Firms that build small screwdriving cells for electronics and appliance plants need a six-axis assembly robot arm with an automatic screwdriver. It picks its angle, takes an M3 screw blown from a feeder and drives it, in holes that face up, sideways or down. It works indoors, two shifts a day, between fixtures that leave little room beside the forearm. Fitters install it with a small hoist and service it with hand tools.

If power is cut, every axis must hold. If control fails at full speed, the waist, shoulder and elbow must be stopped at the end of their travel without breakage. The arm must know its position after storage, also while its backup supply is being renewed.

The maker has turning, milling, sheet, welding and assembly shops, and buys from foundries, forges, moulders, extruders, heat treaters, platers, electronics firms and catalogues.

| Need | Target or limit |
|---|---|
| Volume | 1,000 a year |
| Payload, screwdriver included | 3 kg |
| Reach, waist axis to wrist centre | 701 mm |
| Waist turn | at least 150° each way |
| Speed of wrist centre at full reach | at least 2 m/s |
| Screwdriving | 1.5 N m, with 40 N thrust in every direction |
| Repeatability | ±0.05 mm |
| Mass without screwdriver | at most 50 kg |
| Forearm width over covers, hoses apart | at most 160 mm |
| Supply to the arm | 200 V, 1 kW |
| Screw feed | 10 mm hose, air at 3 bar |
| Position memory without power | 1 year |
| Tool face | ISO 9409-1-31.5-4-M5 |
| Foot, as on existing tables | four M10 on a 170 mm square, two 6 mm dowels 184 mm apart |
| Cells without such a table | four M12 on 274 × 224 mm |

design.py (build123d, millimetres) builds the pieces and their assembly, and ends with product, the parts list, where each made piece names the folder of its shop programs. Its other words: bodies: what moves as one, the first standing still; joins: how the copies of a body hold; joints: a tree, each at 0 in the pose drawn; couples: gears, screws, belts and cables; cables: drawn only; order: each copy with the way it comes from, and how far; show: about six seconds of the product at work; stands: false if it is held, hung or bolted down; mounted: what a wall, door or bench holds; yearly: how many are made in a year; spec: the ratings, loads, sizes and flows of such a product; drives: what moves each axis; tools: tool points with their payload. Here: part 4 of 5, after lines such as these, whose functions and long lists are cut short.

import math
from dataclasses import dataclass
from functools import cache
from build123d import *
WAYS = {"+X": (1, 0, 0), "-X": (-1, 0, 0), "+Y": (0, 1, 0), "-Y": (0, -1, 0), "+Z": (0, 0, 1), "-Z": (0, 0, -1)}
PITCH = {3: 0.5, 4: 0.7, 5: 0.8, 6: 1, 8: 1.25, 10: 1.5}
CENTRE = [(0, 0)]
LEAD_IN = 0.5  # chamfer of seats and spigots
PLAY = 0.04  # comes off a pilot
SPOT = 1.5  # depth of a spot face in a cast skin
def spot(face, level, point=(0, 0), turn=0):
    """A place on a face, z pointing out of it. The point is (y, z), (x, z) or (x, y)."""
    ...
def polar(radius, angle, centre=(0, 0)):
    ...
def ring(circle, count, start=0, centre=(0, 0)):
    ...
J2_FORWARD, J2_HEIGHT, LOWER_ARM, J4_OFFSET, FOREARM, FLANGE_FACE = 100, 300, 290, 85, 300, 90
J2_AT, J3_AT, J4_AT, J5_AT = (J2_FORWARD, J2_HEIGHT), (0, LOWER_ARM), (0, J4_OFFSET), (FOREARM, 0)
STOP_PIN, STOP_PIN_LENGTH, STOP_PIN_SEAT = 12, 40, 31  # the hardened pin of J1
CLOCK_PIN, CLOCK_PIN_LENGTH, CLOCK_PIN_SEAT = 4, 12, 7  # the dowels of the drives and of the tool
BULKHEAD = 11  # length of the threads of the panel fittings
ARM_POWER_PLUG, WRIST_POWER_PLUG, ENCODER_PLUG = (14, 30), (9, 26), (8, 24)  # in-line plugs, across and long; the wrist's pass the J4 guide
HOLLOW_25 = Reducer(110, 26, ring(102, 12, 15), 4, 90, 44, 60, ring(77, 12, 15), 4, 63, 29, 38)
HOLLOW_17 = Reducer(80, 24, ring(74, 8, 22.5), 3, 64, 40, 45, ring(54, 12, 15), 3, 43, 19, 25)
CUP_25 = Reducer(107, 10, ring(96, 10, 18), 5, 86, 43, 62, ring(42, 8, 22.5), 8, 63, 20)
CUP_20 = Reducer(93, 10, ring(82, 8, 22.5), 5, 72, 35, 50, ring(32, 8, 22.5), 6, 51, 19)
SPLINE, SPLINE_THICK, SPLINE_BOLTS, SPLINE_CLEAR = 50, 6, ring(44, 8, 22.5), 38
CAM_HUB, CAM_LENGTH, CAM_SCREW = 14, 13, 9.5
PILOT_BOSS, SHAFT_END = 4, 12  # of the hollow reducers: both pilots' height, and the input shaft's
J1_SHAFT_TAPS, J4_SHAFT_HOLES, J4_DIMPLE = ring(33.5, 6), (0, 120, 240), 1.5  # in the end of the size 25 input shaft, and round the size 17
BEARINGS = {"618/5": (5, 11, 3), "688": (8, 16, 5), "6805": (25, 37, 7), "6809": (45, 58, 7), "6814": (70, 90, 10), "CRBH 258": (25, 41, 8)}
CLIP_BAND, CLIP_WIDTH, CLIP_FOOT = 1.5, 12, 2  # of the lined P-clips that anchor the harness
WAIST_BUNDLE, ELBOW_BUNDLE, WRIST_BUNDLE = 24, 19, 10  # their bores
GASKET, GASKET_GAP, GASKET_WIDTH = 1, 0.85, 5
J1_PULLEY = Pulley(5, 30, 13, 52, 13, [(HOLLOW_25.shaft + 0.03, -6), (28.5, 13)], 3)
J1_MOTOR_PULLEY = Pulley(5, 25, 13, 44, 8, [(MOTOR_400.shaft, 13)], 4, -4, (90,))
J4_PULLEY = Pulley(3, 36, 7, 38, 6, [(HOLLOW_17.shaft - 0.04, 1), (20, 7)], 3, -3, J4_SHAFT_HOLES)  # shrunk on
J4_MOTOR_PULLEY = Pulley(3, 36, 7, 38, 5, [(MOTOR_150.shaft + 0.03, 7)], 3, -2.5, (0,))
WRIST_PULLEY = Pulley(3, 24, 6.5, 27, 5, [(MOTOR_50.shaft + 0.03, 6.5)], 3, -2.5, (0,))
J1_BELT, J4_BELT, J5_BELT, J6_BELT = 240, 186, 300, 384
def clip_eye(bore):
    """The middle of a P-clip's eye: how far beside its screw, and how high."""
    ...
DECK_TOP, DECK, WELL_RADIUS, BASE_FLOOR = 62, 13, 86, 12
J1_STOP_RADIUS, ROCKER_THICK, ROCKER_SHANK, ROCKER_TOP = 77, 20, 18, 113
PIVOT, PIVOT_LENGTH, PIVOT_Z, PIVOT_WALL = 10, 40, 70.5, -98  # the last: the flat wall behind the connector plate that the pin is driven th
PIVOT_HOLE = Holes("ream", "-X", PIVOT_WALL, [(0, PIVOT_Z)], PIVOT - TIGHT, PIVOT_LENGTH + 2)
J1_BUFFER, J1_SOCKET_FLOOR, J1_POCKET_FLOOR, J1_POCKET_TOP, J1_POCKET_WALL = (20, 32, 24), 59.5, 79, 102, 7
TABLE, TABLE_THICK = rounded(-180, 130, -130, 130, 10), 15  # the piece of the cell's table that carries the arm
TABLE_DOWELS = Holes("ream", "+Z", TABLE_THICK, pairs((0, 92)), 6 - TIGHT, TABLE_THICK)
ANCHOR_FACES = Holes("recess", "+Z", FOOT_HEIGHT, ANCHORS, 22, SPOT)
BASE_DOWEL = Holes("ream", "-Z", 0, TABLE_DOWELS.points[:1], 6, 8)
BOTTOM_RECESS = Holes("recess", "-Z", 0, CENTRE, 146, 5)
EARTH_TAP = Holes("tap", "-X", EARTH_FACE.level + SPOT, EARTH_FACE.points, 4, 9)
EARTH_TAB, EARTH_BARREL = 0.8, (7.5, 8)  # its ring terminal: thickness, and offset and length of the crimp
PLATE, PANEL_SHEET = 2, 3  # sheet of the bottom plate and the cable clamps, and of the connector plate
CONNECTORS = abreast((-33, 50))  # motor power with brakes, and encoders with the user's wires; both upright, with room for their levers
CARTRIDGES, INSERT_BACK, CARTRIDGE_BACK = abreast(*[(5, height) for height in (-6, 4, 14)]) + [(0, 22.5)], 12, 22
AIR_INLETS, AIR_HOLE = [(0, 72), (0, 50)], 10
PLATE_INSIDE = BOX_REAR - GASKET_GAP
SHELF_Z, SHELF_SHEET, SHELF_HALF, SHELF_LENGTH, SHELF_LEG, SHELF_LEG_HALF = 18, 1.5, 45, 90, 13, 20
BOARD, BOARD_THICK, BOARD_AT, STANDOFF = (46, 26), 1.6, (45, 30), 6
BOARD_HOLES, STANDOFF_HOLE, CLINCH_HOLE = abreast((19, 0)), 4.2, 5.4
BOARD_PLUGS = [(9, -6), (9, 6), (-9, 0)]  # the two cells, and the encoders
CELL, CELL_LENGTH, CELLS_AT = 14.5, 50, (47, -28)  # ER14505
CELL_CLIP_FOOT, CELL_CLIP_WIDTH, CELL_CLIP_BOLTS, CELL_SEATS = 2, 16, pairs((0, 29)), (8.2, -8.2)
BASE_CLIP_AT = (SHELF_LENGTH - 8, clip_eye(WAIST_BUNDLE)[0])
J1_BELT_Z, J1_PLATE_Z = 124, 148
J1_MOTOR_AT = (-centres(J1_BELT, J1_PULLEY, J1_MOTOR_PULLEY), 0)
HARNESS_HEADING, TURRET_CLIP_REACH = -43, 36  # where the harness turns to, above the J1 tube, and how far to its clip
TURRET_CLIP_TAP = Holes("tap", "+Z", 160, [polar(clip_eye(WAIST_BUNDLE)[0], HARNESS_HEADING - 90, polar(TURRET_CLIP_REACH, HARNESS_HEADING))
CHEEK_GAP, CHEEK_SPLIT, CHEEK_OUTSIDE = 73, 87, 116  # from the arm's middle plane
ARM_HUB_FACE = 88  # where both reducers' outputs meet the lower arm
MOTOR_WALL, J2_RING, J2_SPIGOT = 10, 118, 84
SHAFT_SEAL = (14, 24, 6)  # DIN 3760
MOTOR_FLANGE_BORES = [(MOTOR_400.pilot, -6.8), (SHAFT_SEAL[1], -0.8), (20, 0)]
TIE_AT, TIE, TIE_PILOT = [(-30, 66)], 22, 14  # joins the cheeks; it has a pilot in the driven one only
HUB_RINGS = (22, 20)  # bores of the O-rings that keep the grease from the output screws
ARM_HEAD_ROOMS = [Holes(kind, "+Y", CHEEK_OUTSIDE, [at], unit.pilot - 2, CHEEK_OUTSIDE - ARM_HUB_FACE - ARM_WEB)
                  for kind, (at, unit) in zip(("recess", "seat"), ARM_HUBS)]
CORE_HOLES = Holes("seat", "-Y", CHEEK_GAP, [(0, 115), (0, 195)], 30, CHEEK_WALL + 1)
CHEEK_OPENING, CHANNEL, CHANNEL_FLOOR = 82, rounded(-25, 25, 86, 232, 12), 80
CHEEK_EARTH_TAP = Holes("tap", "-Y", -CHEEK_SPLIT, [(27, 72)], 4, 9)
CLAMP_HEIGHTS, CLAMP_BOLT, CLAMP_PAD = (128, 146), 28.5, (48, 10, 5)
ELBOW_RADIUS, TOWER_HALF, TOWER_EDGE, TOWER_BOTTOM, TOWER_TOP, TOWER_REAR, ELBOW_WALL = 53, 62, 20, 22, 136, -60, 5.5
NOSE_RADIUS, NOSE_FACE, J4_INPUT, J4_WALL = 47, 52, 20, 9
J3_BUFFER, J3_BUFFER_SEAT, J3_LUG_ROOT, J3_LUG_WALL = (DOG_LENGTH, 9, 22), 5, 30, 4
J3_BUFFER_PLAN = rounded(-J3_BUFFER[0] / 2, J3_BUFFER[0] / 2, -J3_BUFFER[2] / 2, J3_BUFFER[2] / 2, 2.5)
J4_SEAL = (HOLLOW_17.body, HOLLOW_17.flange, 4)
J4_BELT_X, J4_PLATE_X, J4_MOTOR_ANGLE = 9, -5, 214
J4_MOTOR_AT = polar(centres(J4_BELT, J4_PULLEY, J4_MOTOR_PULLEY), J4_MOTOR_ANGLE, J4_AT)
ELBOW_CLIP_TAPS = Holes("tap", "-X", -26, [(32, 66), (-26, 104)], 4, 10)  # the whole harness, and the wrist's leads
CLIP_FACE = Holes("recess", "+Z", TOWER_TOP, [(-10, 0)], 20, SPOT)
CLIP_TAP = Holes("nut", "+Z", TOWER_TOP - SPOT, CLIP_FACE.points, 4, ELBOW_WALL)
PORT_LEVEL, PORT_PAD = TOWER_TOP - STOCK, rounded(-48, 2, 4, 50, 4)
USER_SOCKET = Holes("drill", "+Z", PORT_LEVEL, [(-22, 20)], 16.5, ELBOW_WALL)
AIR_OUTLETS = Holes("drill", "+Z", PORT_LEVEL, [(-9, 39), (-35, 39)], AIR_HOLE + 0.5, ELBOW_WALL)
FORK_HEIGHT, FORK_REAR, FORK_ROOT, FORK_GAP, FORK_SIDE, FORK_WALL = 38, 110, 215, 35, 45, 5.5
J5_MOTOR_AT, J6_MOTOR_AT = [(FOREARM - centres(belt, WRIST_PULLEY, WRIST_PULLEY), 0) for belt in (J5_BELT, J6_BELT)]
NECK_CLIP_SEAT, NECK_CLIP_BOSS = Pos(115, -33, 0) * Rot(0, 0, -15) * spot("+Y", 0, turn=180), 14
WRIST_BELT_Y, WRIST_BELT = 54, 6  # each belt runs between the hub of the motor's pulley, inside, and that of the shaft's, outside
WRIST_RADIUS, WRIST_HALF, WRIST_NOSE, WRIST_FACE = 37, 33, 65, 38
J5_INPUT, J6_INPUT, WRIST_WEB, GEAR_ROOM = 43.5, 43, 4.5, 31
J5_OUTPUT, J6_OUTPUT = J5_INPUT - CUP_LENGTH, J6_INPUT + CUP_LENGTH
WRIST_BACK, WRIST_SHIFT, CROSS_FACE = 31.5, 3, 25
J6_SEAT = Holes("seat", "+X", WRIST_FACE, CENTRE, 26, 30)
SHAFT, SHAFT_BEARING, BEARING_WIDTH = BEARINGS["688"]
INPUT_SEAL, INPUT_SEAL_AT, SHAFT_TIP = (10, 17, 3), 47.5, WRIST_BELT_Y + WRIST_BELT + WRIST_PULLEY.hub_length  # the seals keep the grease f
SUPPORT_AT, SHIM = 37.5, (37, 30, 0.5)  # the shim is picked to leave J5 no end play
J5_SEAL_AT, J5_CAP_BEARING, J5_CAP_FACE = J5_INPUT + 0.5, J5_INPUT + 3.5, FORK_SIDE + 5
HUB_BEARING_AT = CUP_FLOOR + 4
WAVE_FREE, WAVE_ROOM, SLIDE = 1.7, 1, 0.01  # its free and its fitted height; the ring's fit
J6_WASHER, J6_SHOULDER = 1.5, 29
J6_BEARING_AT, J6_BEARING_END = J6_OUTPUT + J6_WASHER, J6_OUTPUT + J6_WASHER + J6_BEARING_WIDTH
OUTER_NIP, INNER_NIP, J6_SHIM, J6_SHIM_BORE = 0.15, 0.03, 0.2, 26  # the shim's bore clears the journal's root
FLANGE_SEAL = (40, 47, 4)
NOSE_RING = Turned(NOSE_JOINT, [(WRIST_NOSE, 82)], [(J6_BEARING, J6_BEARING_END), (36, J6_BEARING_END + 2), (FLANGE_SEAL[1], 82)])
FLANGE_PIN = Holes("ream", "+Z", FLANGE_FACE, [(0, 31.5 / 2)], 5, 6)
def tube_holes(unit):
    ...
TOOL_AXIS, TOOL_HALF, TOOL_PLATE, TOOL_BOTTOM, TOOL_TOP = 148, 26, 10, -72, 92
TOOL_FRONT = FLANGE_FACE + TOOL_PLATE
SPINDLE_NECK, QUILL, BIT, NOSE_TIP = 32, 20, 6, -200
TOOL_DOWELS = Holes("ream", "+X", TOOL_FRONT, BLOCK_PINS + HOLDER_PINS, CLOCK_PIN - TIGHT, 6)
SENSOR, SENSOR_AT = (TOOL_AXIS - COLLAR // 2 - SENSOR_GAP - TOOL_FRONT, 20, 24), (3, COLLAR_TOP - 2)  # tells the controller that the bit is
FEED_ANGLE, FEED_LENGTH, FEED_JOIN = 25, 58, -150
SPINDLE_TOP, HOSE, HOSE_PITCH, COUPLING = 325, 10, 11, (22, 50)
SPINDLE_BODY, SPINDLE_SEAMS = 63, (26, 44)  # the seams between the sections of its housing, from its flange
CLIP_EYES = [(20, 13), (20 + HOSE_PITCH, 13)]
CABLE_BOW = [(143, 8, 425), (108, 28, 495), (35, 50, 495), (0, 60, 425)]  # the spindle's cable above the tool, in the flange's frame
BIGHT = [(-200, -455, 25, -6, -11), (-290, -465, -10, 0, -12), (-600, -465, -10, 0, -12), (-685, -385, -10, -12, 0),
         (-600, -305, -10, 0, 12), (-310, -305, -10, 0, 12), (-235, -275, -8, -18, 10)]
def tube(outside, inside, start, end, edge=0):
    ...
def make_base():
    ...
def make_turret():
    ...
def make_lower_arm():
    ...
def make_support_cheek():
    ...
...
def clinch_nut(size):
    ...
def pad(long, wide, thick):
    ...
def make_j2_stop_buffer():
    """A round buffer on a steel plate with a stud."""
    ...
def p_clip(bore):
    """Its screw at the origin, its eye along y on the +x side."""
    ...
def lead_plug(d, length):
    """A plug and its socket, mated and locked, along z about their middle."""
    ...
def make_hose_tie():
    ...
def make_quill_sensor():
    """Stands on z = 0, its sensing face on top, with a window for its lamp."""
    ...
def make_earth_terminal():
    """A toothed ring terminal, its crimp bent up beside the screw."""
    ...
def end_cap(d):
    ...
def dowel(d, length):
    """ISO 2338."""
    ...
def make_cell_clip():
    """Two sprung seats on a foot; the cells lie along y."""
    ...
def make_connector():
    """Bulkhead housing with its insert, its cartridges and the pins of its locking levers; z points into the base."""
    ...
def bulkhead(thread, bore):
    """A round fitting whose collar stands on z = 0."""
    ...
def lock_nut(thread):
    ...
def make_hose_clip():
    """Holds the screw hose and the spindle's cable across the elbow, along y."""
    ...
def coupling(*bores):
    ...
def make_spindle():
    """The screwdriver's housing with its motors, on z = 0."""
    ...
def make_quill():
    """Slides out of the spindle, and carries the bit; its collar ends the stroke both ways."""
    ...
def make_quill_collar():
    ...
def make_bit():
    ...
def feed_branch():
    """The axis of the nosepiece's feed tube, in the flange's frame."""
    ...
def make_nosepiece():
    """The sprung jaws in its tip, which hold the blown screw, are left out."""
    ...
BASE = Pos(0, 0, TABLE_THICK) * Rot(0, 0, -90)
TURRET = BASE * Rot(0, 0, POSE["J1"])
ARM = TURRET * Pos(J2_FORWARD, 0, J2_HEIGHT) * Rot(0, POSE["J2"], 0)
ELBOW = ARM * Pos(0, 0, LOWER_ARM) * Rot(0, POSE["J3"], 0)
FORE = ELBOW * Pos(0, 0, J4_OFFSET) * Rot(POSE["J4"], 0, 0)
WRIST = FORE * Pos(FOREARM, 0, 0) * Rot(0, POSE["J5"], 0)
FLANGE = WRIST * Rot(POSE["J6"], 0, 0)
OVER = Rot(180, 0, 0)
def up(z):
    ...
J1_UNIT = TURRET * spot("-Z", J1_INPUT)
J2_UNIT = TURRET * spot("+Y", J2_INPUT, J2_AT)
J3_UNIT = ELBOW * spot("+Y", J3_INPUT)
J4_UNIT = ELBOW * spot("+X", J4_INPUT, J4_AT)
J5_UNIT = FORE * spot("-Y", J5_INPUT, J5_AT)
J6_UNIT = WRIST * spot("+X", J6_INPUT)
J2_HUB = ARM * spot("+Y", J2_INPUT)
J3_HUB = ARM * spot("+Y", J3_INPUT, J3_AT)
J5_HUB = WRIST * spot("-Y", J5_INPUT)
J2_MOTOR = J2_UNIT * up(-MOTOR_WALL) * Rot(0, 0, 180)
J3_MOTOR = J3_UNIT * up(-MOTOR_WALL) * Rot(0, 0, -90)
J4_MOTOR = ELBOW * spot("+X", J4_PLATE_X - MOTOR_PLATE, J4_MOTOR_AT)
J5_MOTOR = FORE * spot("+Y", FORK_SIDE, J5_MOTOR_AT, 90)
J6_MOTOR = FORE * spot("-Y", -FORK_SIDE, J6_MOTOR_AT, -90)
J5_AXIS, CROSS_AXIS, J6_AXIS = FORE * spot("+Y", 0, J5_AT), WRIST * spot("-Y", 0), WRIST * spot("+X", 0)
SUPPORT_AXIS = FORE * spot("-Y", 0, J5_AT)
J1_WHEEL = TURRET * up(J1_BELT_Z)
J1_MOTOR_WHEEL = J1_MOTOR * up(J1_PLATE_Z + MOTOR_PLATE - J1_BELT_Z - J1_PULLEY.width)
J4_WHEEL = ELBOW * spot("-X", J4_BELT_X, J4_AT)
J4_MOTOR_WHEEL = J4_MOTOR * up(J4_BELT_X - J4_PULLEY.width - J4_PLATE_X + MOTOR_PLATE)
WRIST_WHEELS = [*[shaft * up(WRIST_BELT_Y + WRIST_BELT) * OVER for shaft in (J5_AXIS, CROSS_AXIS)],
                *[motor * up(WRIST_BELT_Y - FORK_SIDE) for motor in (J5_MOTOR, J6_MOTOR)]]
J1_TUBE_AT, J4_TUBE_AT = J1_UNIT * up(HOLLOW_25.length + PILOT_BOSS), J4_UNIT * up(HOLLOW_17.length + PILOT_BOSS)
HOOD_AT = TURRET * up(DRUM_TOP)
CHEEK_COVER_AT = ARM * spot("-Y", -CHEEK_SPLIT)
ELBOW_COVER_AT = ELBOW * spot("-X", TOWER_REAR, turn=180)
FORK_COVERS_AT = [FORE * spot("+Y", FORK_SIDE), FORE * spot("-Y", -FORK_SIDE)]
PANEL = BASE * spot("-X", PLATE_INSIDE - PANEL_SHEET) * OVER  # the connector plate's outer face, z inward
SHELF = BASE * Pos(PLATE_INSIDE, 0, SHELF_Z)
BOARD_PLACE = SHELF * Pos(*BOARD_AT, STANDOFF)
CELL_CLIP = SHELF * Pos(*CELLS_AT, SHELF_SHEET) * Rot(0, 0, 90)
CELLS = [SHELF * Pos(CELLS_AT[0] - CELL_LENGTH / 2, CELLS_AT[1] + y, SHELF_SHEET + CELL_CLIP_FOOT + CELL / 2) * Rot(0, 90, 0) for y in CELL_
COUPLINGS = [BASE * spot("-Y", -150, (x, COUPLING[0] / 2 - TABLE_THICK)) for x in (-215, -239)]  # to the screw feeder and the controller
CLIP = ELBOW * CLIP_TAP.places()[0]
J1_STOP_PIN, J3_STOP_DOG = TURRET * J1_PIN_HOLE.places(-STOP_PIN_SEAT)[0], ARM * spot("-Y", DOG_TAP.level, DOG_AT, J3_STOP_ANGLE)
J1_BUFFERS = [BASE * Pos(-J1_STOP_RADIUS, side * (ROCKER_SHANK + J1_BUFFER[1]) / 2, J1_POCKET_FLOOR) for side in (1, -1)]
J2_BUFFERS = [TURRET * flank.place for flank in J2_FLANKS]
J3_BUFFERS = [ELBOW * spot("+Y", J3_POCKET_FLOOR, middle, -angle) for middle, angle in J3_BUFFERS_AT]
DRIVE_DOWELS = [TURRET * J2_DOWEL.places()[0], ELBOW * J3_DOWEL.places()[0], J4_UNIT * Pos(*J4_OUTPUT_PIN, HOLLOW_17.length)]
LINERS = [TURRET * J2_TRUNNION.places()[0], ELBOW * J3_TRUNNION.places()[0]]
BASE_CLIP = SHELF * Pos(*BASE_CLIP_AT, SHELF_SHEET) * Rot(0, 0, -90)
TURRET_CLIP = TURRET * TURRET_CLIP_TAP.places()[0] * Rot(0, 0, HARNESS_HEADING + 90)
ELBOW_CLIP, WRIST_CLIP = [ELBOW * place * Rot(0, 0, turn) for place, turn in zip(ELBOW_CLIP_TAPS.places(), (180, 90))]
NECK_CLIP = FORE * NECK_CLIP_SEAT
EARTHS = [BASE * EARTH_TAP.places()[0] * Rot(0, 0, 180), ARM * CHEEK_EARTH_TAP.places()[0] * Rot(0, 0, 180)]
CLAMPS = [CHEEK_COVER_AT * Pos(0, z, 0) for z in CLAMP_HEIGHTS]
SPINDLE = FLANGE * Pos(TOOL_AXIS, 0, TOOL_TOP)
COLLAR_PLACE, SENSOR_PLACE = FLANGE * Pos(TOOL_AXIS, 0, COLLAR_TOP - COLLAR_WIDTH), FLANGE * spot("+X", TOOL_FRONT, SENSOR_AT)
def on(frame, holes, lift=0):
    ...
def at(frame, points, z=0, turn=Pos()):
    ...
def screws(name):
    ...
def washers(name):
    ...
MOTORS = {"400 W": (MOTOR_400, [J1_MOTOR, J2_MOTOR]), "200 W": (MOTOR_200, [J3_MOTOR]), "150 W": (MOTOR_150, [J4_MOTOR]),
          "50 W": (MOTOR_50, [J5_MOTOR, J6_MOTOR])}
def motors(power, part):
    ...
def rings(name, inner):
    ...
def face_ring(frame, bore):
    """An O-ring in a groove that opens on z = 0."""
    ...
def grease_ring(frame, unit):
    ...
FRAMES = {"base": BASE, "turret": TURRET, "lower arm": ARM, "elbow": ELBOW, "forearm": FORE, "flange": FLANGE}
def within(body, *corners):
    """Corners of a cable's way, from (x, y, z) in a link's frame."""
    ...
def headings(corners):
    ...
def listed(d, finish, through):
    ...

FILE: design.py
def cable(d, finish, corners, bend=3.1):
    """A cable of straight runs and arcs of bend x d."""
    runs = headings(corners)
    through = [(*corners[0], runs[0])]
    for (body, corner), before, after in zip(corners[1:], runs, runs[1:]):
        half = math.radians(before.get_angle(after)) / 2
        if half < 0.03:
            through.append((body, corner, before))
            continue
        reach, sag = bend * d * math.tan(half), bend * d * (1 / math.cos(half) - 1)
        middle = [(body, corner + (after - before).normalized() * sag, (before + after).normalized())] if half > 0.35 else []
        through += [(body, corner - before * reach, before), *middle, (body, corner + after * reach, after)]
    return listed(d, finish, [*through, (*corners[-1], runs[-1])])


def bundled(middle, seat, across):
    """The corners of a line that keeps its seat (u, v) in a bundle; where the bundle begins, u lies along across."""
    runs, (body, start) = headings(middle), middle[0]
    v = runs[0].cross(within(body, across)[0][1] - FRAMES[body].position).normalized()
    offset = v.cross(runs[0]) * seat[0] + v * seat[1]
    line = [(body, start + offset)]
    for (body, corner), before, after in zip(middle[1:], runs, [*runs[1:], runs[-1]]):
        shift = offset - before * (offset.dot(before + after) / before.dot(before + after))
        line.append((body, corner + shift))
        offset = shift - after * shift.dot(after)
    return line


# The harness. Clips hold it on both sides of each joint, and the loop or bow between them takes the joint's whole range.
WAIST_SEATS = [(0, 0), *ring(9.4, 6), *ring(19, 9, 10)]
ELBOW_SEATS = [(2.1 * u, 3.65 * v) for v, row in ((-1, (-3, -1, 1, 3)), (0, (-2, 0, 2)), (1, (-3, -1, 1, 3))) for u in row]
ROW_PITCH, LEAD_PITCH = 4.3, 4.2  # of the lines under the cheek's clamps, and of the wrist's four in their bundle
# Between the J4 tube and the forearm's clip those four coil through 600 degrees. J4's range winds the middle of the bundle down to a radius of 15 and opens it to 30.
COIL_RADIUS, COIL_PITCH, COIL_STEP, COIL_CORNERS = 20, 10.5, 45, 9
PLUG_ROW, PLUG_PITCH, LOW_LAYER, HIGH_LAYER = (127.5, 56), 10, 24, 28  # the forearm's plugs lie across the J6 motor's tail; their leads pass it in two layers
# name: diameter, cartridge or union, seat in the waist's bundle, place in the cheek's row, seat in the elbow's bundle
LINES = {"J1 power": (4.5, 0, 1), "J2 power": (4.5, 5, 11), "J3 power": (4.5, 2, 3, 8, 3), "J4 power": (4, 4, 10, 2, 7),
         "J5 power": (4, 3, 0, 6, 6), "J6 power": (4, 1, 4, 0, 8), "cheek earth": (2.5, 6, 9, 11),
         "J1 encoder": (3.5, 3, 12), "J2 encoder": (3.5, 2, 15), "J3 encoder": (3.5, 0, 6, 5, 4), "J4 encoder": (3.5, 1, 14, 3, 9),
         "J5 encoder": (3.5, 5, 5, 4, 5), "J6 encoder": (3.5, 6, 2, 9, 0), "user wires": (4, 4, 7, 7, 1),
         "upper air": (4, 0, 8, 10, 2), "lower air": (4, 1, 13, 1, 10)}
COLOURS = {"power": "orange rubber", "earth": "#a8c020 plastic", "encoder": "green rubber", "wires": "grey rubber", "air": "blue plastic"}


def up_the_waist(start, seat):
    """From the connector plate through its clip, in a loop round the base, up the J1 guide tube and through the turret's clip."""
    (x, y, z), (u, v), lift = start, WAIST_SEATS[seat], clip_eye(WAIST_BUNDLE)[1] + 0.1
    low, high = SHELF_Z + SHELF_SHEET + lift, TURRET_CLIP_TAP.level + lift
    middle = (within("base", (-83, 0, low), (-42, 0, low), (-30, 56, 28), (42, 54, 27), (60, 0, 27), (0, 0, 27), (0, 0, DECK_TOP))
              + within("turret", (0, 0, high), (*polar(63, HARNESS_HEADING), high), (64, -34, 224)))
    return within("base", start, (-122, y, z), (-101, u + y / 5, low + v + 5)) + bundled(middle, (u, v), (0, 1, 0))


def past_the_j2_motor(k):
    """Round the motor's tail in two layers, through the trunnion, and in a bow across the cheek's hub."""
    angle, outer = -125 + 5.6 * (k - 5.5), k % 2

    def barrel(radius, y):
        x, z = polar(radius + 4.3 * outer, angle, J2_AT)
        return x, y, z

    depth = -96 - 4.5 * outer
    return (within("turret", barrel(42, -38 - 2 * outer), barrel(22.3, -59 - 2 * outer), barrel(22.3, depth))
            + within("lower arm", (20 + 2.3 * (k - 5), depth, 6 - 1.6 * (k - 5))))


def up_the_cheek(k, seat):
    """Side by side under the clamps, then as a flat bundle in a bow to the elbow's trunnion, round the J3 motor and through the elbow's clip."""
    across, floor, depth = ROW_PITCH * (k - 5), -CHANNEL_FLOOR - 2.3, -96 - 4.5 * (k % 2)
    (y, z), (beside, lift) = ELBOW_CLIP_TAPS.points[0], clip_eye(ELBOW_BUNDLE)
    x = ELBOW_CLIP_TAPS.level - lift - 0.1
    middle = (within("lower arm", (4, -99, 218), (22, -100, 254), (0, -100, LOWER_ARM))
              + within("elbow", (0, -73, 2), (-38, -50, 8), (x, y - beside, 29), (x, y - beside, z)))
    row = within("lower arm", (0.6 * across + 3, depth, 80), (across, floor, CLAMP_HEIGHTS[0] - 10), (across, floor, CLAMP_HEIGHTS[1] + 10))
    return row + bundled(middle, ELBOW_SEATS[seat], (0, 1, 0))


def to_the_wrist(u, v, k):
    """By its plug above the J4 motor, through the elbow's clip and the J4 guide tube, round the coil, through the forearm's clip and its k-th plug."""
    (y, z), (beside, lift) = ELBOW_CLIP_TAPS.points[1], clip_eye(WRIST_BUNDLE)
    x, z = ELBOW_CLIP_TAPS.level - lift - 0.1, z - beside
    eye = (NECK_CLIP_SEAT * Pos(beside, 0, lift + 0.1)).position
    coil = [(eye.X - COIL_PITCH * n * COIL_STEP / 360, *polar(COIL_RADIUS, 180 + (n + 0.5) * COIL_STEP)) for n in range(COIL_CORNERS, 0, -1)]
    middle = (within("elbow", (-36, 14, 114), (-104, -4, 111), (-104, -48, 99), (x, -48, z), (x, 0, z), (-10, 0, J4_OFFSET))
              + within("forearm", (68, 0, 0), (85, 10, 20), (91, 23, -7), (92, 11, -22), *coil, (eye.X, eye.Y, -CLIP_WIDTH - 3), eye))
    spread, close = [bundled(middle, (u * gap, v * gap), (0, 1, 0)) for gap in (5.4, LEAD_PITCH / 2)]
    (top, bottom), plug_x, plug_y = (LOW_LAYER, HIGH_LAYER)[::u], PLUG_ROW[0] + k * PLUG_PITCH, PLUG_ROW[1]
    return spread[:2] + close[2:-1] + within("forearm", (eye.X - v * LEAD_PITCH / 2, eye.Y + u * LEAD_PITCH / 2, top), (plug_x, 16 + 12 * v, top),
                                             (plug_x, plug_y, top), (plug_x, plug_y, -bottom))

def branch(name, x, y):
    """The corners of a line from where it leaves its bundle, upward at (x, y), to its end."""
    j1, (j4_y, j4_z), j5, j6 = J1_MOTOR_AT[0], J4_MOTOR_AT, J5_MOTOR_AT[0], J6_MOTOR_AT[0]
    (user,), (upper, lower), port = USER_SOCKET.points, AIR_OUTLETS.points, PORT_LEVEL - BULKHEAD
    earth_x, earth_z = CHEEK_EARTH_TAP.points[0][0], CHEEK_EARTH_TAP.points[0][1] - EARTH_BARREL[0]
    body, lead_in, corners = {
        "J1 power": ("turret", (), [(x, y, 203), (-10, -62, 205), (j1, -58, 209), (j1, -38, 209)]),
        "J1 encoder": ("turret", (), [(x, y, 210), (-6, -54, 216), (j1, -48, 244), (j1, -28, 244)]),
        "J2 power": ("turret", (), [(x, y, 207), (-8, -34, 207), (-8, 31, 207), (47, 20, 214), (46, -21, J2_HEIGHT), (62, -21, J2_HEIGHT)]),
        "J2 encoder": ("turret", (), [(x, y, 216), (4, -36, 217), (4, 22, 217), (44, 4, 220), (48, -48, J2_HEIGHT), (72, -56, J2_HEIGHT)]),
        "cheek earth": ("lower arm", (), [(earth_x, -104, earth_z), (earth_x, -CHEEK_SPLIT - EARTH_BARREL[1], earth_z)]),
        "J3 power": ("elbow", (), [(x, y, 76), (x, 28, 98), (-86, 17, 97), (-86, 17, 36), (-36, -4, 38), (-20, 4, 34), (-7, 4, 34)]),
        "J3 encoder": ("elbow", (), [(x, y, 91), (-83, 1, 91), (-83, 1, 37), (-38, -14, 38), (-20, -31, 27), (-5, -31, 25)]),
        "J4 power": ("elbow", (), [(x, y, 89), (-68, 10, 89), (-66, 10, j4_z), (-66, j4_y + 28, j4_z)]),
        "J4 encoder": ("elbow", (), [(x, y, 100), (-101, 8, 98), (-101, 8, j4_z), (-101, j4_y + 25, j4_z)]),
        "user wires": ("elbow", (), [(x, y, 75), (*user, 104), (*user, port)]),
        "upper air": ("elbow", (), [(x, y, 78), (*upper, 112), (*upper, port)]),
        "lower air": ("elbow", (), [(x, y, 76), (*lower, 104), (*lower, port)]),
        "J5 power": ("forearm", (1, -1, 3), [(j5 - 24, 11, -27), (j5 - 7, 11, -25)]),
        "J5 encoder": ("forearm", (-1, -1, 2), [(j5 - 22, -24, -23), (j5 - 5, -24, -23)]),
        "J6 power": ("forearm", (1, 1, 1), [(j6 - 4, 12, -HIGH_LAYER), (j6 - 3, -5, -25)]),
        "J6 encoder": ("forearm", (-1, 1, 0), [(PLUG_ROW[0], 24, -23), (j6 - 5, 24, -23)]),
    }[name]
    return (to_the_wrist(*lead_in) if lead_in else []) + within(body, *corners)


@cache
def way_of(name):
    """The corners of one of the LINES: in the bundles, and on its own."""
    _, inlet, seat, *places = LINES[name]
    kind, outside = name.split()[1], PLATE_INSIDE - PANEL_SHEET
    if kind == "air":
        start = outside + BULKHEAD, *AIR_INLETS[inlet]
    else:
        (y, z), (u, v) = CONNECTORS[kind in ("encoder", "wires")], CARTRIDGES[inlet]
        start = outside + CARTRIDGE_BACK, y + u, z + v
    run = up_the_waist(start, seat)
    run = run + past_the_j2_motor(places[0]) if places else run[:-1]
    run += up_the_cheek(*places) if len(places) > 1 else []
    body, last = run[-1]
    x, y, _ = (FRAMES[body].inverse() * Pos(last)).position
    return run, branch(name, x, y)


# J1 and J4 are plugged at their motors, J2 under the turret's cover and J3 under the elbow's. The wrist's lines are plugged under the elbow's cover
# and again under the forearm's, so the length that J4 flexes is changed alone. Power and encoder plugs differ in size, and no two under one cover share a key.
# name: size, key, its lines, and the straights of their branches that it lies on
LEAD_PLUGS = {"Arm power plug": (ARM_POWER_PLUG, "A", ["J2 power", "J3 power"], [-5]),
              "Arm encoder plug": (ENCODER_PLUG, "A", ["J2 encoder", "J3 encoder"], [-5]),
              **{f"{joint} {kind} plug": (size, key, [f"{joint} {kind}"], [0, -4]) for joint, key in (("J5", "B"), ("J6", "C"))
                 for kind, size in (("power", WRIST_POWER_PLUG), ("encoder", ENCODER_PLUG))}}


def plug_place(line, straight):
    """The body and the place of the plug in the middle of a straight."""
    (body, a), (_, b) = way_of(line)[1][straight:straight + 2]
    return body, Location(Plane((a + b) / 2, z_dir=b - a))


def plug_places(name):
    *_, lines, straights = LEAD_PLUGS[name]
    return [plug_place(line, straight) for line in lines for straight in straights]


def plugs(name):
    return [place * lead_plug(*LEAD_PLUGS[name][0]) for _, place in plug_places(name)]


def lengths_of(line):
    """The corners of each length of a line, from plug to plug."""
    (run, corners), lengths, start = way_of(line), [], 0
    breaks = [(straight, long) for (_, long), _, lines, straights in LEAD_PLUGS.values() if line in lines for straight in straights]
    for straight, long in breaks:
        body, place = plug_place(line, straight)
        near, far = [(body, (place * up(side * long / 2)).position) for side in (-1, 1)]
        lengths.append([*run, *corners[start:straight + 1], near])
        run, start = [far], straight + 1
    return [*lengths, run + corners[start:]]


def harness():
    return [cable(d, COLOURS[name.split()[1]], corners) for name, (d, *_) in LINES.items() for corners in lengths_of(name)]


def battery_leads():
    """Each cell to its plug on the board, and the board to the signal connector."""
    x0, top = PLATE_INSIDE + BOARD_AT[0], SHELF_Z + STANDOFF + BOARD_THICK
    end, z = PLATE_INSIDE + CELLS_AT[0] - CELL_LENGTH / 2, SHELF_Z + SHELF_SHEET + CELL_CLIP_FOOT + CELL / 2
    cells = [within("base", (end, y, z), (end - reach, y, z), (end - reach, BOARD_AT[1] + v, top + 10),
                    (x0 + u, BOARD_AT[1] + v, top + 10), (x0 + u, BOARD_AT[1] + v, top))
             for y, reach, (u, v) in zip((CELLS_AT[1] + seat for seat in CELL_SEATS), (6, 9), BOARD_PLUGS)]
    u, v = BOARD_PLUGS[2]
    out = within("base", (x0 + u, BOARD_AT[1] + v, top), (x0 + u, BOARD_AT[1] + v, top + 7), (PLATE_INSIDE - PANEL_SHEET + INSERT_BACK, BOARD_AT[1] + v, top + 6))
    return [cable(1.6, "red plastic", run) for run in (*cells, out)]


def earth_lead():
    """From the power connector's earth contact to the base, with a loop that lets the plate be drawn out."""
    (y, z), (offset, length) = EARTH_TAP.points[0], EARTH_BARREL
    return cable(2.5, COLOURS["earth"], within("base", (PLATE_INSIDE - PANEL_SHEET + INSERT_BACK, -41, 74), (-130, -41, 74), (-126, -48, 92), (-126, 48, 92),
                                               (-110, 48, 84), (-114, y, z + offset), (EARTH_TAP.level - length, y, z + offset)))


def sensor_lead():
    """From the quill's sensor, round the holder, into the spindle."""
    x, y, z = TOOL_FRONT + SENSOR[0] / 4, SENSOR_AT[0] + SENSOR[1] / 2, SENSOR_AT[1]
    return cable(3, "black rubber", within("flange", (x, y, z), (x, y + 18, z), (TOOL_AXIS, 44, 125), (TOOL_AXIS, SPINDLE_BODY / 2, 125)))


def swung(corners):
    """The points of a hose that swings freely, with its directions; the first and the last corner only give those of its ends."""
    runs = headings(corners)
    ways = [runs[0], *[(a + b).normalized() for a, b in zip(runs[1:-1], runs[2:-1])], runs[-1]]
    return [(*corner, heading) for corner, heading in zip(corners[1:], ways)]


def dress_pack():
    """The screw hose and the spindle's cable hang outside. The tied loop hangs from the clip on the elbow and travels with it;
    the bow over the spindle takes the wrist's moves, and the bight on the table behind the base those of J1 to J3."""
    feed = [(feed_branch() * up(z)).position for z in (0, FEED_LENGTH)]
    starts = [within("flange", *feed, (160, -52, -10), (176, -56, 90), (190, -32, 200), (186, 6, 285), (150, 38, 365), (70, 55, 385), (10, 62, 325)),
              within("flange", (TOOL_AXIS, 0, 0), (TOOL_AXIS, 0, SPINDLE_TOP), *CABLE_BOW, (-4, 62, 330))]
    runs = []
    for k, (start, (x, z), end) in enumerate(zip(starts, CLIP_EYES, COUPLINGS)):
        x, z, beside = CLIP_FACE.points[0][0] + x, CLIP_TAP.level + z, HOSE_PITCH * k
        loop = [(-170 - beside, y, height) for y, height in ((-187, 582 + beside), (-264, 545), (-330, 484), (-379, 378), (-407, 255), (-440, 120))]
        bight = [(x0 + k * dx, y0 + k * dy, height) for x0, y0, height, dx, dy in BIGHT]
        runs.append(swung(start + within("flange", (-12 * k, 80, 235)) + within("forearm", (400, 84, 72 + beside), (290, 82, 72 + beside))
                          + within("elbow", (170, 86, z + beside), (75 + beside, 98, z + beside), (x + 12, 72, z + beside / 2), (x, 25, z), (x, 0, z), (x, -25, z), (x, -85, z))
                          + [("elbow", corner) for _, corner in within("base", *loop[:-1])] + within("base", loop[-1], *bight)
                          + [("base", (end * up(height)).position) for height in (COUPLING[1], 0)]))
    return runs


def hose_tie_place(index):
    """The body and the place of a tie round both hoses, at one of their points, counted from the couplings."""
    (body, a, heading), (_, b, _) = (run[-index] for run in HOSES)
    return body, Location(Plane((a + b) / 2, x_dir=b - a, z_dir=(b - a).cross(heading).cross(b - a)))


def tied(run):
    """A hose runs straight for a little way through each tie."""
    return [(body, at + heading * along, heading) for k, (body, at, heading) in enumerate(run)
            for along in ((-12, 12) if len(run) - k in TIED_AT else (0,))]


HOSES, TIED_AT = dress_pack(), [len(BIGHT) + index for index in (3, 4, 5, 15, 16)]
HOSE_TIES = [hose_tie_place(index) for index in TIED_AT]

# Rails, all from the controller's cabinet, whose two-channel stop circuit drops the drives' contactors and the brake supply:
#   motor phases, 200 V, from six drives by the power connector: J1 and J2 2.5 A (8.5 A peak), J3 and J4 1.6 A (5.8 A), J5 and J6 0.6 A (2.1 A);
#     to each motor an orange line of loose thin-wall ETFE robot wire in a braided sleeve: U, V, W and earth of 0.5 mm2, 1.3 across (J1 to J3),
#     or of 0.3 mm2, 1.1 across, and two cores of 0.2 mm2, 0.95 across
#   brakes, 24 V, 0.3 A each, from the brake relay, on the two thin cores of the same lines
#   encoders, 5 V, 0.1 A each, and their serial lines, from the drives by the signal connector; a green screened line of three 0.1 mm2 pairs to each
#   encoder backup, 3.6 V, 0.2 mA, from two cells through the battery board; red leads to the signal connector, then the third pairs
#   user wires, 24 V, 2 A, ten cores, from the signal connector to the socket on the elbow (grey); two air lines of 5 bar (blue)
#   screwdriver, 48 V, 2.5 A, with its encoder and the quill's 24 V sensor, from its own controller by the grey cable outside
#   earth, 1.5 mm2, from the power connector to a screw of its own in the base, and to another in the support cheek, which the tie bonds to the
#     lower arm on bare faces; turret, elbow and forearm are earthed by their motors' frames
# The cabinet holds the fuses. Each plug has its own cord grip; the power plugs bear 12 A (J2, J3) and 6 A (J5, J6), and the encoder plugs' shells carry the screens.
# The hose and the cable outside reach through the whole of J1, J2, J3 and J5; with them on, J4 and J6 together keep within half a turn each way.
cables = [*harness(), *battery_leads(), earth_lead(), sensor_lead(),
          *[listed(HOSE, finish, tied(run)) for finish, run in zip(("#e6e6dc plastic", "#c4c8c8 plastic"), HOSES)]]


if __name__ == "__main__":
    wrist_pulley, wrist_plate, liner = make_wrist_pulley(), make_wrist_motor_plate(), make_trunnion_liner()
    forearm_cover, forearm_gasket, cable_clamp = make_forearm_cover(), make_forearm_gasket(), make_cable_clamp()
    connector, plug, hose_tie = make_connector(), end_cap(CORE_HOLES.d - PLAY), make_hose_tie()
    assembly = Compound(children=[
        BASE * up(-TABLE_THICK) * make_table_plate(),  # Table plate-1
        *[BASE * Pos(*at, -9) * dowel(BASE_DOWEL.d, 16) for at in TABLE_DOWELS.points],  # Base dowel
        BASE * make_base(),  # Base-1
        BASE * spot("+X", -J1_STOP_RADIUS - ROCKER_THICK / 2) * make_j1_stop_rocker(),  # J1 stop rocker-1
        on(BASE, PIVOT_HOLE, -PIVOT_LENGTH)[0] * dowel(PIVOT, PIVOT_LENGTH),  # Rocker pin-1
        *[place * pad(*J1_BUFFER) for place in J1_BUFFERS],  # J1 stop buffer
        *[place * tube(20, 10.5, 0, 2) for place in on(BASE, ANCHOR_FACES, -SPOT)],  # Anchor washer
        BASE * spot("-Z", BOTTOM_RECESS.depth) * make_bottom_plate(),  # Bottom plate-1
        PANEL * make_connector_plate(),  # Connector plate-1
        PANEL * up(PANEL_SHEET) * make_connector_gasket(),  # Connector gasket-1
        PANEL * Pos(*CONNECTORS[0]) * connector,  # Power connector-1
        PANEL * Pos(*CONNECTORS[1]) * connector,  # Signal connector-1
        *[place * bulkhead(AIR_HOLE, 2.5) for place in at(PANEL, AIR_INLETS, 0, OVER)],  # Air union
        *[place * lock_nut(AIR_HOLE) for place in at(PANEL, AIR_INLETS, PANEL_SHEET)],  # Union nut
        SHELF * make_battery_shelf(),  # Battery shelf-1
        *[place * tube(7, 3.2, 0, 0.5) for place in at(PANEL, shelf_bolts(), PANEL_SHEET + SHELF_SHEET)],  # Shelf washer
        *[place * clinch_nut(3) for place in at(SHELF, shelf_points()[1], 0, OVER)],  # Clinch nut
        SHELF * Pos(*BASE_CLIP_AT) * OVER * clinch_nut(4),  # Clip nut-1
        *[place * p_clip(WAIST_BUNDLE) for place in (BASE_CLIP, TURRET_CLIP)],  # Waist harness clip
        *[place * make_earth_terminal() for place in EARTHS],  # Earth terminal
        *[place * tube(STANDOFF_HOLE, 3, 0, STANDOFF) for place in at(SHELF, shelf_points()[0])],  # Standoff
        BOARD_PLACE * make_battery_board(),  # Battery board-1
        *[place * tube(CELL, 0, 0, CELL_LENGTH, 0.5) for place in CELLS],  # Backup cell
        CELL_CLIP * make_cell_clip(),  # Cell clip-1
        J1_UNIT * circular_spline(HOLLOW_25),  # J1 circular spline-1
        J1_UNIT * flexspline(HOLLOW_25),  # J1 flexspline-1
        J1_UNIT * wave_generator(HOLLOW_25),  # J1 wave generator-1
        J1_UNIT * outer_race(HOLLOW_25),  # J1 cross roller ring-1
        J1_UNIT * input_cover(HOLLOW_25),  # J1 reducer cover-1
        J1_TUBE_AT * make_j1_guide_tube(),  # J1 guide tube-1
        TURRET * make_turret(),  # Turret-1
        J1_STOP_PIN * dowel(STOP_PIN, STOP_PIN_LENGTH),  # Stop pin-1
        *[place * make_j2_stop_buffer() for place in J2_BUFFERS],  # J2 stop buffer
        *[place * up(-CLOCK_PIN_SEAT) * dowel(CLOCK_PIN, CLOCK_PIN_LENGTH) for place in DRIVE_DOWELS],  # Drive dowel
        *[place * liner for place in LINERS],  # Trunnion liner
        J1_WHEEL * make_j1_pulley(),  # J1 pulley-1
        J1_MOTOR_WHEEL * make_j1_motor_pulley(),  # J1 motor pulley-1
        J1_WHEEL * up(1.5) * Rot(0, 0, 180) * toothed_belt(J1_BELT, J1_PULLEY, J1_MOTOR_PULLEY, 10),  # J1 belt-1
        TURRET * Pos(*J1_MOTOR_AT, J1_PLATE_Z) * make_j1_motor_plate(),  # J1 motor plate-1
        HOOD_AT * make_turret_gasket(),  # Turret gasket-1
        HOOD_AT * up(GASKET_GAP) * make_turret_cover(),  # Turret cover-1
        J2_UNIT * make_j2_motor_flange(),  # J2 motor flange-1
        *[unit * up(MOTOR_FLANGE_BORES[1][1]) * OVER * lip_seal(*SHAFT_SEAL) for unit in (J2_UNIT, J3_UNIT)],  # Motor shaft seal
        grease_ring(J2_UNIT, CUP_25),  # J2 O-ring-1
        J2_UNIT * circular_spline(CUP_25),  # J2 circular spline-1
        J2_HUB * flexspline(CUP_25),  # J2 flexspline-1
        J2_MOTOR * up(MOTOR_WALL) * wave_generator(CUP_25),  # J2 wave generator-1
        J2_UNIT * outer_race(CUP_25),  # J2 cross roller ring-1
        J2_HUB * output_hub(CUP_25),  # J2 output hub-1
        ARM * make_lower_arm(),  # Lower arm-1
        J3_STOP_DOG * make_j3_stop_dog(),  # J3 stop dog-1
        *[place * plug for place in on(ARM, CORE_HOLES)],  # Core plug
        on(ARM, ARM_HEAD_ROOMS[1])[0] * end_cap(ARM_HEAD_ROOMS[1].d + 1),  # Hub cap-1
        face_ring(ARM * spot("+Y", ARM_HUB_FACE), HUB_RINGS[0]),  # J2 hub O-ring-1
        face_ring(ARM * spot("+Y", ARM_HUB_FACE, J3_AT), HUB_RINGS[1]),  # J3 hub O-ring-1
        ARM * spot("+Y", 0, TIE_AT[0]) * make_arm_tie(),  # Arm tie-1
        ARM * make_support_cheek(),  # Support cheek-1
        *[place * cable_clamp for place in CLAMPS],  # Cable clamp
        *[place * OVER * pad(*CLAMP_PAD) for place in CLAMPS],  # Clamp pad
        CHEEK_COVER_AT * make_cheek_gasket(),  # Cheek gasket-1
        CHEEK_COVER_AT * up(GASKET_GAP) * make_cheek_cover(),  # Cheek cover-1
        ELBOW * make_elbow_housing(),  # Elbow housing-1
        *[place * flat_piece(J3_BUFFER_PLAN, J3_BUFFER[1]) for place in J3_BUFFERS],  # J3 stop buffer
        ELBOW_CLIP * p_clip(ELBOW_BUNDLE),  # Elbow harness clip-1
        *[place * p_clip(WRIST_BUNDLE) for place in (WRIST_CLIP, NECK_CLIP)],  # Wrist harness clip
        *plugs("Arm power plug"),  # Arm power plug
        *plugs("Arm encoder plug"),  # Arm encoder plug
        *plugs("J5 power plug"),  # J5 power plug
        *plugs("J5 encoder plug"),  # J5 encoder plug
        *plugs("J6 power plug"),  # J6 power plug
        *plugs("J6 encoder plug"),  # J6 encoder plug
        J3_UNIT * make_j3_motor_flange(),  # J3 motor flange-1
        grease_ring(J3_UNIT, CUP_20),  # J3 O-ring-1
        J3_UNIT * circular_spline(CUP_20),  # J3 circular spline-1
        J3_HUB * flexspline(CUP_20),  # J3 flexspline-1
        J3_MOTOR * up(MOTOR_WALL) * wave_generator(CUP_20),  # J3 wave generator-1
        J3_UNIT * outer_race(CUP_20),  # J3 cross roller ring-1
        J3_HUB * output_hub(CUP_20),  # J3 output hub-1
        J4_UNIT * circular_spline(HOLLOW_17),  # J4 circular spline-1
        J4_UNIT * flexspline(HOLLOW_17),  # J4 flexspline-1
        J4_UNIT * wave_generator(HOLLOW_17),  # J4 wave generator-1
        J4_UNIT * outer_race(HOLLOW_17),  # J4 cross roller ring-1
        J4_UNIT * input_cover(HOLLOW_17),  # J4 reducer cover-1
        ELBOW * spot("+X", NOSE_FACE - J4_SEAL[2] - LEAD_IN, J4_AT) * lip_seal(*J4_SEAL),  # J4 seal-1
        J4_TUBE_AT * make_j4_guide_tube(),  # J4 guide tube-1
        J4_WHEEL * make_j4_pulley(),  # J4 pulley-1
        J4_MOTOR_WHEEL * make_j4_motor_pulley(),  # J4 motor pulley-1
        ELBOW * spot("+X", J4_BELT_X - 6.5, J4_AT, J4_MOTOR_ANGLE) * toothed_belt(J4_BELT, J4_PULLEY, J4_MOTOR_PULLEY, 6),  # J4 belt-1
        J4_MOTOR * make_j4_motor_plate(),  # J4 motor plate-1
        ELBOW_COVER_AT * make_elbow_gasket(),  # Elbow gasket-1
        ELBOW_COVER_AT * up(GASKET_GAP) * make_elbow_cover(),  # Elbow cover-1
        on(ELBOW, USER_SOCKET)[0] * bulkhead(16, 0),  # User socket-1
        on(ELBOW, USER_SOCKET, -ELBOW_WALL - 3)[0] * lock_nut(16),  # Socket nut-1
        *[place * bulkhead(AIR_HOLE, 2.5) for place in on(ELBOW, AIR_OUTLETS)],  # Air union
        *[place * lock_nut(AIR_HOLE) for place in on(ELBOW, AIR_OUTLETS, -ELBOW_WALL - 3)],  # Union nut
        CLIP * make_hose_clip(),  # Hose clip-1
        *[place * hose_tie for _, place in HOSE_TIES],  # Hose tie
        FORE * make_forearm(),  # Forearm-1
        FORE * spot("+X", FORK_ROOT) * make_fork_plate(),  # Fork plate-1
        *[motor * Rot(0, 0, 90) * wrist_plate for motor in (J5_MOTOR, J6_MOTOR)],  # Wrist motor plate
        *[place * wrist_pulley for place in WRIST_WHEELS],  # Wrist pulley
        J5_AXIS * up(WRIST_BELT_Y + 0.1) * Rot(0, 0, 180) * toothed_belt(J5_BELT, WRIST_PULLEY, WRIST_PULLEY, WRIST_BELT - 0.2),  # J5 belt-1
        SUPPORT_AXIS * up(WRIST_BELT_Y + 0.1) * Rot(0, 0, 180) * toothed_belt(J6_BELT, WRIST_PULLEY, WRIST_PULLEY, WRIST_BELT - 0.2),  # J6 belt-1
        *[place * forearm_gasket for place in FORK_COVERS_AT],  # Forearm gasket
        *[place * up(GASKET_GAP) * forearm_cover for place in FORK_COVERS_AT],  # Forearm cover
        J5_UNIT * wrist_spline(),  # J5 circular spline-1
        J5_HUB * wrist_flexspline(),  # J5 flexspline-1
        J5_UNIT * wrist_wave_generator(),  # J5 wave generator-1
        J5_AXIS * make_j5_carrier(),  # J5 carrier-1
        WRIST * spot("+Y", 0) * make_j5_clamp_ring(),  # J5 clamp ring-1
        WRIST * spot("+Y", HUB_BEARING_AT - WAVE_ROOM) * make_wave_washer(),  # J5 wave washer-1
        J5_AXIS * make_j5_input_shaft(),  # J5 input shaft-1
        J5_AXIS * make_j5_input_cap(),  # J5 input cap-1
        *[place * lip_seal(*INPUT_SEAL) for place in (J5_AXIS * up(J5_SEAL_AT), CROSS_AXIS * up(INPUT_SEAL_AT))],  # Wrist shaft seal
        SUPPORT_AXIS * make_support_cap(),  # Support cap-1
        SUPPORT_AXIS * up(FORK_SIDE - SHIM[2]) * tube(SHIM[0] - 0.1, SHIM[1], 0, SHIM[2]),  # Support shim-1
        WRIST * make_wrist_housing(),  # Wrist housing-1
        face_ring(WRIST * spot("+Y", -CROSS_FACE), GEAR_ROOM),  # Cross cartridge O-ring-1
        face_ring(WRIST * spot("-X", WRIST_FACE), J6_SEAT.d),  # J6 cartridge O-ring-1
        CROSS_AXIS * make_cross_cartridge(),  # Cross cartridge-1
        J6_AXIS * make_j6_cartridge(),  # J6 cartridge-1
        CROSS_AXIS * make_cross_shaft(),  # Cross shaft-1
        J6_AXIS * make_mitre_shaft(),  # Mitre shaft-1
        CROSS_AXIS * mitre_wheel(0),  # Cross mitre gear-1
        J6_AXIS * mitre_wheel(0.5),  # J6 mitre gear-1
        J6_UNIT * wrist_spline(),  # J6 circular spline-1
        J6_UNIT * wrist_flexspline(),  # J6 flexspline-1
        J6_UNIT * wrist_wave_generator(),  # J6 wave generator-1
        J6_AXIS * up(J6_OUTPUT) * make_j6_bearing_washer(),  # J6 bearing washer-1
        J6_AXIS * make_j6_clamp_ring(),  # J6 clamp ring-1
        J6_AXIS * up(J6_BEARING_END) * tube(J6_SHOULDER, J6_SHIM_BORE, 0, J6_SHIM),  # J6 bearing shim-1
        J6_AXIS * make_nose_cap(),  # Nose cap-1
        J6_AXIS * make_nose_ring(),  # Nose ring-1

        J6_AXIS * up(NOSE_RING.end - FLANGE_SEAL[2]) * lip_seal(*FLANGE_SEAL),  # Flange seal-1
        FLANGE * spot("+X", 0) * make_tool_flange(),  # Tool flange-1
        FLANGE * spot("+X", FLANGE_FACE - FLANGE_PIN.depth - 0.5, FLANGE_PIN.points[0]) * dowel(FLANGE_PIN.d, 10),  # Tool dowel-1
        FLANGE * make_tool_plate(),  # Tool plate-1
        *[place * dowel(CLOCK_PIN, CLOCK_PIN_LENGTH) for place in on(FLANGE, TOOL_DOWELS, -TOOL_DOWELS.depth)],  # Mount dowel
        SENSOR_PLACE * make_quill_sensor(),  # Quill sensor-1
        FLANGE * make_guide_block(),  # Guide block-1
        FLANGE * make_spindle_holder(),  # Spindle holder-1
        SPINDLE * make_spindle(),  # Screwdriver spindle-1
        SPINDLE * make_quill(),  # Screwdriver quill-1
        COLLAR_PLACE * make_quill_collar(),  # Quill collar-1
        SPINDLE * make_bit(),  # Screwdriver bit-1
        FLANGE * make_nosepiece(),  # Nosepiece-1
        COUPLINGS[0] * coupling((BIT, COUPLING[1])),  # Hose coupling-1
        COUPLINGS[1] * coupling(),  # Spindle plug-1
        *motors("400 W", motor_stator),  # 400 W motor stator
        *motors("400 W", motor_rotor),  # 400 W motor rotor
        *motors("400 W", motor_brake),  # 400 W motor brake
        *motors("400 W", motor_encoder),  # 400 W motor encoder
        *motors("200 W", motor_stator),  # 200 W motor stator
        *motors("200 W", motor_rotor),  # 200 W motor rotor
        *motors("200 W", motor_brake),  # 200 W motor brake
        *motors("200 W", motor_encoder),  # 200 W motor encoder
        *motors("150 W", motor_stator),  # 150 W motor stator
        *motors("150 W", motor_rotor),  # 150 W motor rotor
        *motors("150 W", motor_brake),  # 150 W motor brake
        *motors("150 W", motor_encoder),  # 150 W motor encoder
        *motors("50 W", motor_stator),  # 50 W motor stator
        *motors("50 W", motor_rotor),  # 50 W motor rotor
        *motors("50 W", motor_brake),  # 50 W motor brake
        *motors("50 W", motor_encoder),  # 50 W motor encoder
        *rings("J2 support bearing", False),  # J2 support bearing outer ring
        *rings("J2 support bearing", True),  # J2 support bearing inner ring
        *rings("J3 support bearing", False),  # J3 support bearing outer ring
        *rings("J3 support bearing", True),  # J3 support bearing inner ring
        *rings("J5 main bearing", False),  # J5 main bearing outer ring
        *rings("J5 main bearing", True),  # J5 main bearing inner ring
        *rings("J5 support bearing", False),  # J5 support bearing outer ring
        *rings("J5 support bearing", True),  # J5 support bearing inner ring
        *rings("J5 cap bearing", False),  # J5 cap bearing outer ring
        *rings("J5 cap bearing", True),  # J5 cap bearing inner ring
        *rings("J5 hub bearing", False),  # J5 hub bearing outer ring
        *rings("J5 hub bearing", True),  # J5 hub bearing inner ring
        *rings("Cross shaft bearing", False),  # Cross shaft bearing outer ring
        *rings("Cross shaft bearing", True),  # Cross shaft bearing inner ring
        *rings("J6 shaft bearing", False),  # J6 shaft bearing outer ring
        *rings("J6 shaft bearing", True),  # J6 shaft bearing inner ring
        *rings("J6 output bearing", False),  # J6 output bearing outer ring
        *rings("J6 output bearing", True),  # J6 output bearing inner ring
        *screws("Anchor bolt"),  # Anchor bolt
        *screws("Bottom plate screw"),  # Bottom plate screw
        *screws("Connector plate screw with thread lock"),  # Connector plate screw with thread lock
        *screws("Connector screw with thread seal"),  # Connector screw with thread seal
        *screws("Shelf screw with thread seal"),  # Shelf screw with thread seal
        *screws("Earth screw"),  # Earth screw
        *screws("Base clip screw with thread lock"),  # Base clip screw with thread lock
        *screws("Cell clip screw with thread lock"),  # Cell clip screw with thread lock
        *screws("Board screw"),  # Board screw
        *screws("J1 output screw"),  # J1 output screw
        *screws("J1 tube screw with thread lock"),  # J1 tube screw with thread lock
        *screws("J1 reducer screw"),  # J1 reducer screw
        *screws("J1 pulley screw with thread lock"),  # J1 pulley screw with thread lock
        *screws("J1 motor set screw with thread lock"),  # J1 motor set screw with thread lock
        *screws("Turret clip screw with thread lock"),  # Turret clip screw with thread lock
        *screws("Lifting hole plug with thread seal"),  # Lifting hole plug with thread seal
        *screws("J1 motor screw"),  # J1 motor screw
        *washers("J1 plate washer"),  # J1 plate washer
        *screws("J1 plate screw"),  # J1 plate screw
        *screws("Turret cover screw with thread lock"),  # Turret cover screw with thread lock
        *screws("J2 motor screw with thread seal"),  # J2 motor screw with thread seal
        *screws("J2 shaft screw with thread lock"),  # J2 shaft screw with thread lock
        *screws("J2 keeper screw"),  # J2 keeper screw
        *screws("J2 outlet plug with thread seal"),  # J2 outlet plug with thread seal
        *screws("J2 reducer screw"),  # J2 reducer screw
        *screws("J2 output screw"),  # J2 output screw
        *screws("J3 output screw"),  # J3 output screw
        *screws("Stop dog screw with thread lock"),  # Stop dog screw with thread lock
        *screws("Cheek earth screw"),  # Cheek earth screw
        *screws("Grease plug with thread seal"),  # Grease plug with thread seal
        *screws("Tie screw"),  # Tie screw
        *screws("Cable clamp screw"),  # Cable clamp screw
        *screws("Cheek cover screw with thread lock"),  # Cheek cover screw with thread lock
        *screws("J3 motor screw with thread seal"),  # J3 motor screw with thread seal
        *screws("J3 shaft screw with thread lock"),  # J3 shaft screw with thread lock
        *screws("J3 keeper screw"),  # J3 keeper screw
        *screws("J3 outlet plug with thread seal"),  # J3 outlet plug with thread seal
        *screws("J3 reducer screw"),  # J3 reducer screw
        *screws("J4 reducer screw"),  # J4 reducer screw
        *screws("J4 pulley set screw with thread lock"),  # J4 pulley set screw with thread lock
        *screws("J4 motor set screw with thread lock"),  # J4 motor set screw with thread lock
        *screws("J4 motor screw"),  # J4 motor screw
        *washers("J4 plate washer"),  # J4 plate washer
        *screws("J4 plate screw"),  # J4 plate screw
        *screws("Elbow clip screw with thread lock"),  # Elbow clip screw with thread lock
        *screws("Elbow cover screw with thread lock"),  # Elbow cover screw with thread lock
        *screws("Hose clip screw with thread lock"),  # Hose clip screw with thread lock
        *screws("J4 tube screw with thread lock"),  # J4 tube screw with thread lock
        *screws("J4 output screw"),  # J4 output screw
        *screws("Forearm clip screw with thread lock"),  # Forearm clip screw with thread lock
        *screws("Fork plate screw with thread lock"),  # Fork plate screw with thread lock
        *screws("J5 reducer screw"),  # J5 reducer screw
        *screws("J5 cap screw"),  # J5 cap screw
        *screws("J5 outlet plug with thread seal"),  # J5 outlet plug with thread seal
        *screws("Support cap screw"),  # Support cap screw
        *screws("J5 motor screw"),  # J5 motor screw
        *screws("J6 motor screw"),  # J6 motor screw
        *washers("Wrist plate washer"),  # Wrist plate washer
        *screws("Wrist plate screw"),  # Wrist plate screw
        *screws("Forearm cover screw with thread lock"),  # Forearm cover screw with thread lock
        *screws("Cross gear set screw with thread lock"),  # Cross gear set screw with thread lock
        *screws("J6 gear set screw with thread lock"),  # J6 gear set screw with thread lock
        *screws("J5 generator set screw with thread lock"),  # J5 generator set screw with thread lock
        *screws("J6 generator set screw with thread lock"),  # J6 generator set screw with thread lock
        *screws("J5 output screw"),  # J5 output screw
        *screws("Wrist grease plug with thread seal"),  # Wrist grease plug with thread seal
        *screws("Cross cartridge screw"),  # Cross cartridge screw
        *screws("J6 reducer screw"),  # J6 reducer screw
        *screws("Nose screw"),  # Nose screw
        *screws("J6 outlet plug with thread seal"),  # J6 outlet plug with thread seal
        *screws("J6 output screw"),  # J6 output screw
        *screws("Sensor screw"),  # Sensor screw
        *screws("Collar set screw with thread lock"),  # Collar set screw with thread lock
        *screws("Tool plate screw"),  # Tool plate screw
        *screws("Guide block screw"),  # Guide block screw
        *screws("Holder screw"),  # Holder screw
        *screws("Spindle screw"),  # Spindle screw
        *screws("Nosepiece screw"),  # Nosepiece screw
        *screws("J5 input set screw with thread lock"),  # J5 input set screw with thread lock
        *screws("J6 cross shaft set screw with thread lock"),  # J6 cross shaft set screw with thread lock
        *screws("J5 rotor set screw with thread lock"),  # J5 rotor set screw with thread lock
        *screws("J6 rotor set screw with thread lock"),  # J6 rotor set screw with thread lock
    ])


# ---------------------------------------------------------------- the product

BLUE, CAST, BAR = "#24489c paint", "aluminium A356", "aluminium 6061-T6"


def point(frame, *xyz):
    return list((frame * Pos(*xyz)).position)


def way(frame, face="+Z"):
    return list((frame * Pos(WAYS[face])).position - frame.position)


def made(material, finish, *names):
    return {name: {"folder": name.lower().replace(" ", "_"), "material": material, "finish": finish} for name in names}


def bought(name, finish, grams, **more):
    return {"bought": name, "finish": finish, "grams": grams, **more}


def tapped(size, points, mouth, end):
    return [{"male": False, "d": size, "pitch": PITCH[size], "from": [*p, mouth], "to": [*p, end]} for p in points]


def cross_tap(radius, z, size=3, bore=SHAFT):
    return [{"male": False, "d": size, "pitch": PITCH[size], "from": [radius, 0, z], "to": [bore / 2, 0, z]}]


def fine(male, size, end):
    return [{"male": male, "d": size, "pitch": 1, "from": [0, 0, 0], "to": [0, 0, end]}]


def motor_pieces(power, torque, amps, grams, options=""):
    motor = MOTORS[power][0]
    name = f"AC servo motor {power} 200 V {amps} A, {torque} N m at 3000 rpm, top speed 6000 rpm, with 24 V spring brake {torque} N m and absolute encoder{options}"
    end = {"threads": tapped(5, CENTRE, motor.reach, motor.reach - 12)} if motor.shaft > SHAFT else {}
    return {f"{power} motor stator": bought(name, "black paint", round(0.57 * grams)),
            f"{power} motor rotor": bought(name, "steel", round(0.16 * grams), **end),
            f"{power} motor brake": bought(name, "blackened steel", round(0.22 * grams)),
            f"{power} motor encoder": bought(name, "dark red plastic", round(0.05 * grams))}


def reducer_pieces(joint, unit, size, ratio, grams):
    name = f"strain wave reducer size {size}, {ratio}:1, high torque {'hollow shaft' if unit.shaft else 'cup'} unit with cross roller bearing"
    threads = tapped(unit.tap, unit.taps, unit.length, unit.length - tap_depth(unit))
    if unit.shaft:
        threads += tapped(3, tube_holes(unit).points, unit.length + PILOT_BOSS, unit.length - 2)
    parts = ("circular spline", "flexspline", "wave generator", "cross roller ring", "reducer cover" if unit.shaft else "output hub")
    pieces = {f"{joint} {part}": bought(name, "steel", mass, material="steel") for part, mass in zip(parts, grams)}
    pieces[f"{joint} {'circular spline' if unit.shaft else 'output hub'}"]["threads"] = threads
    if unit is HOLLOW_25:
        pieces[f"{joint} wave generator"]["threads"] = tapped(3, J1_SHAFT_TAPS, -SHAFT_END, 7 - SHAFT_END)
    return pieces


def bearing_piece(size, side):
    kinds = {"618/5": ("open ball", 0.8, 0.4), "6809": ("sealed ball", 25, 15), "6814": ("sealed ball", 85, 50), "CRBH 258": ("cross roller", 32, 18)}
    if size not in kinds:
        return {"bought": f"BEARING {size}"}
    kind, outer, inner = kinds[size]
    return bought("{} bearing {}, {} x {} x {}".format(kind, size, *BEARINGS[size]), "steel", outer if side == "outer" else inner, material="steel")


def wrist_set_pieces(joint, ratio):
    name = f"strain wave reducer size 14, {ratio}:1, high torque cup component set, {SPLINE} across, with a one-piece wave generator bored {SHAFT}"
    pieces = {f"{joint} {part}": bought(name, "steel", grams, material="steel") for part, grams in (("circular spline", 40), ("flexspline", 18), ("wave generator", 36))}
    pieces[f"{joint} wave generator"]["threads"] = cross_tap(CAM_HUB / 2, CAM_SCREW)
    return pieces


def plug_piece(size, key):
    poles, finish, grams = {ARM_POWER_PLUG: ("5 poles and earth 250 V 12 A", "black plastic", 10), WRIST_POWER_PLUG: ("5 poles and earth 250 V 6 A", "black plastic", 5),
                            ENCODER_PLUG: ("8 poles and screen 30 V 1.5 A", "chrome", 5)}[size]
    return bought(f"in-line plug and socket, keyed {key}, {poles}, {size[0]} across", finish, grams)


def plugs_on(body):
    return [f"{name}-{k + 1}" for name in LEAD_PLUGS for k, (carrier, _) in enumerate(plug_places(name)) if carrier == body]


def one(*names):
    return [f"{name}-1" for name in names]
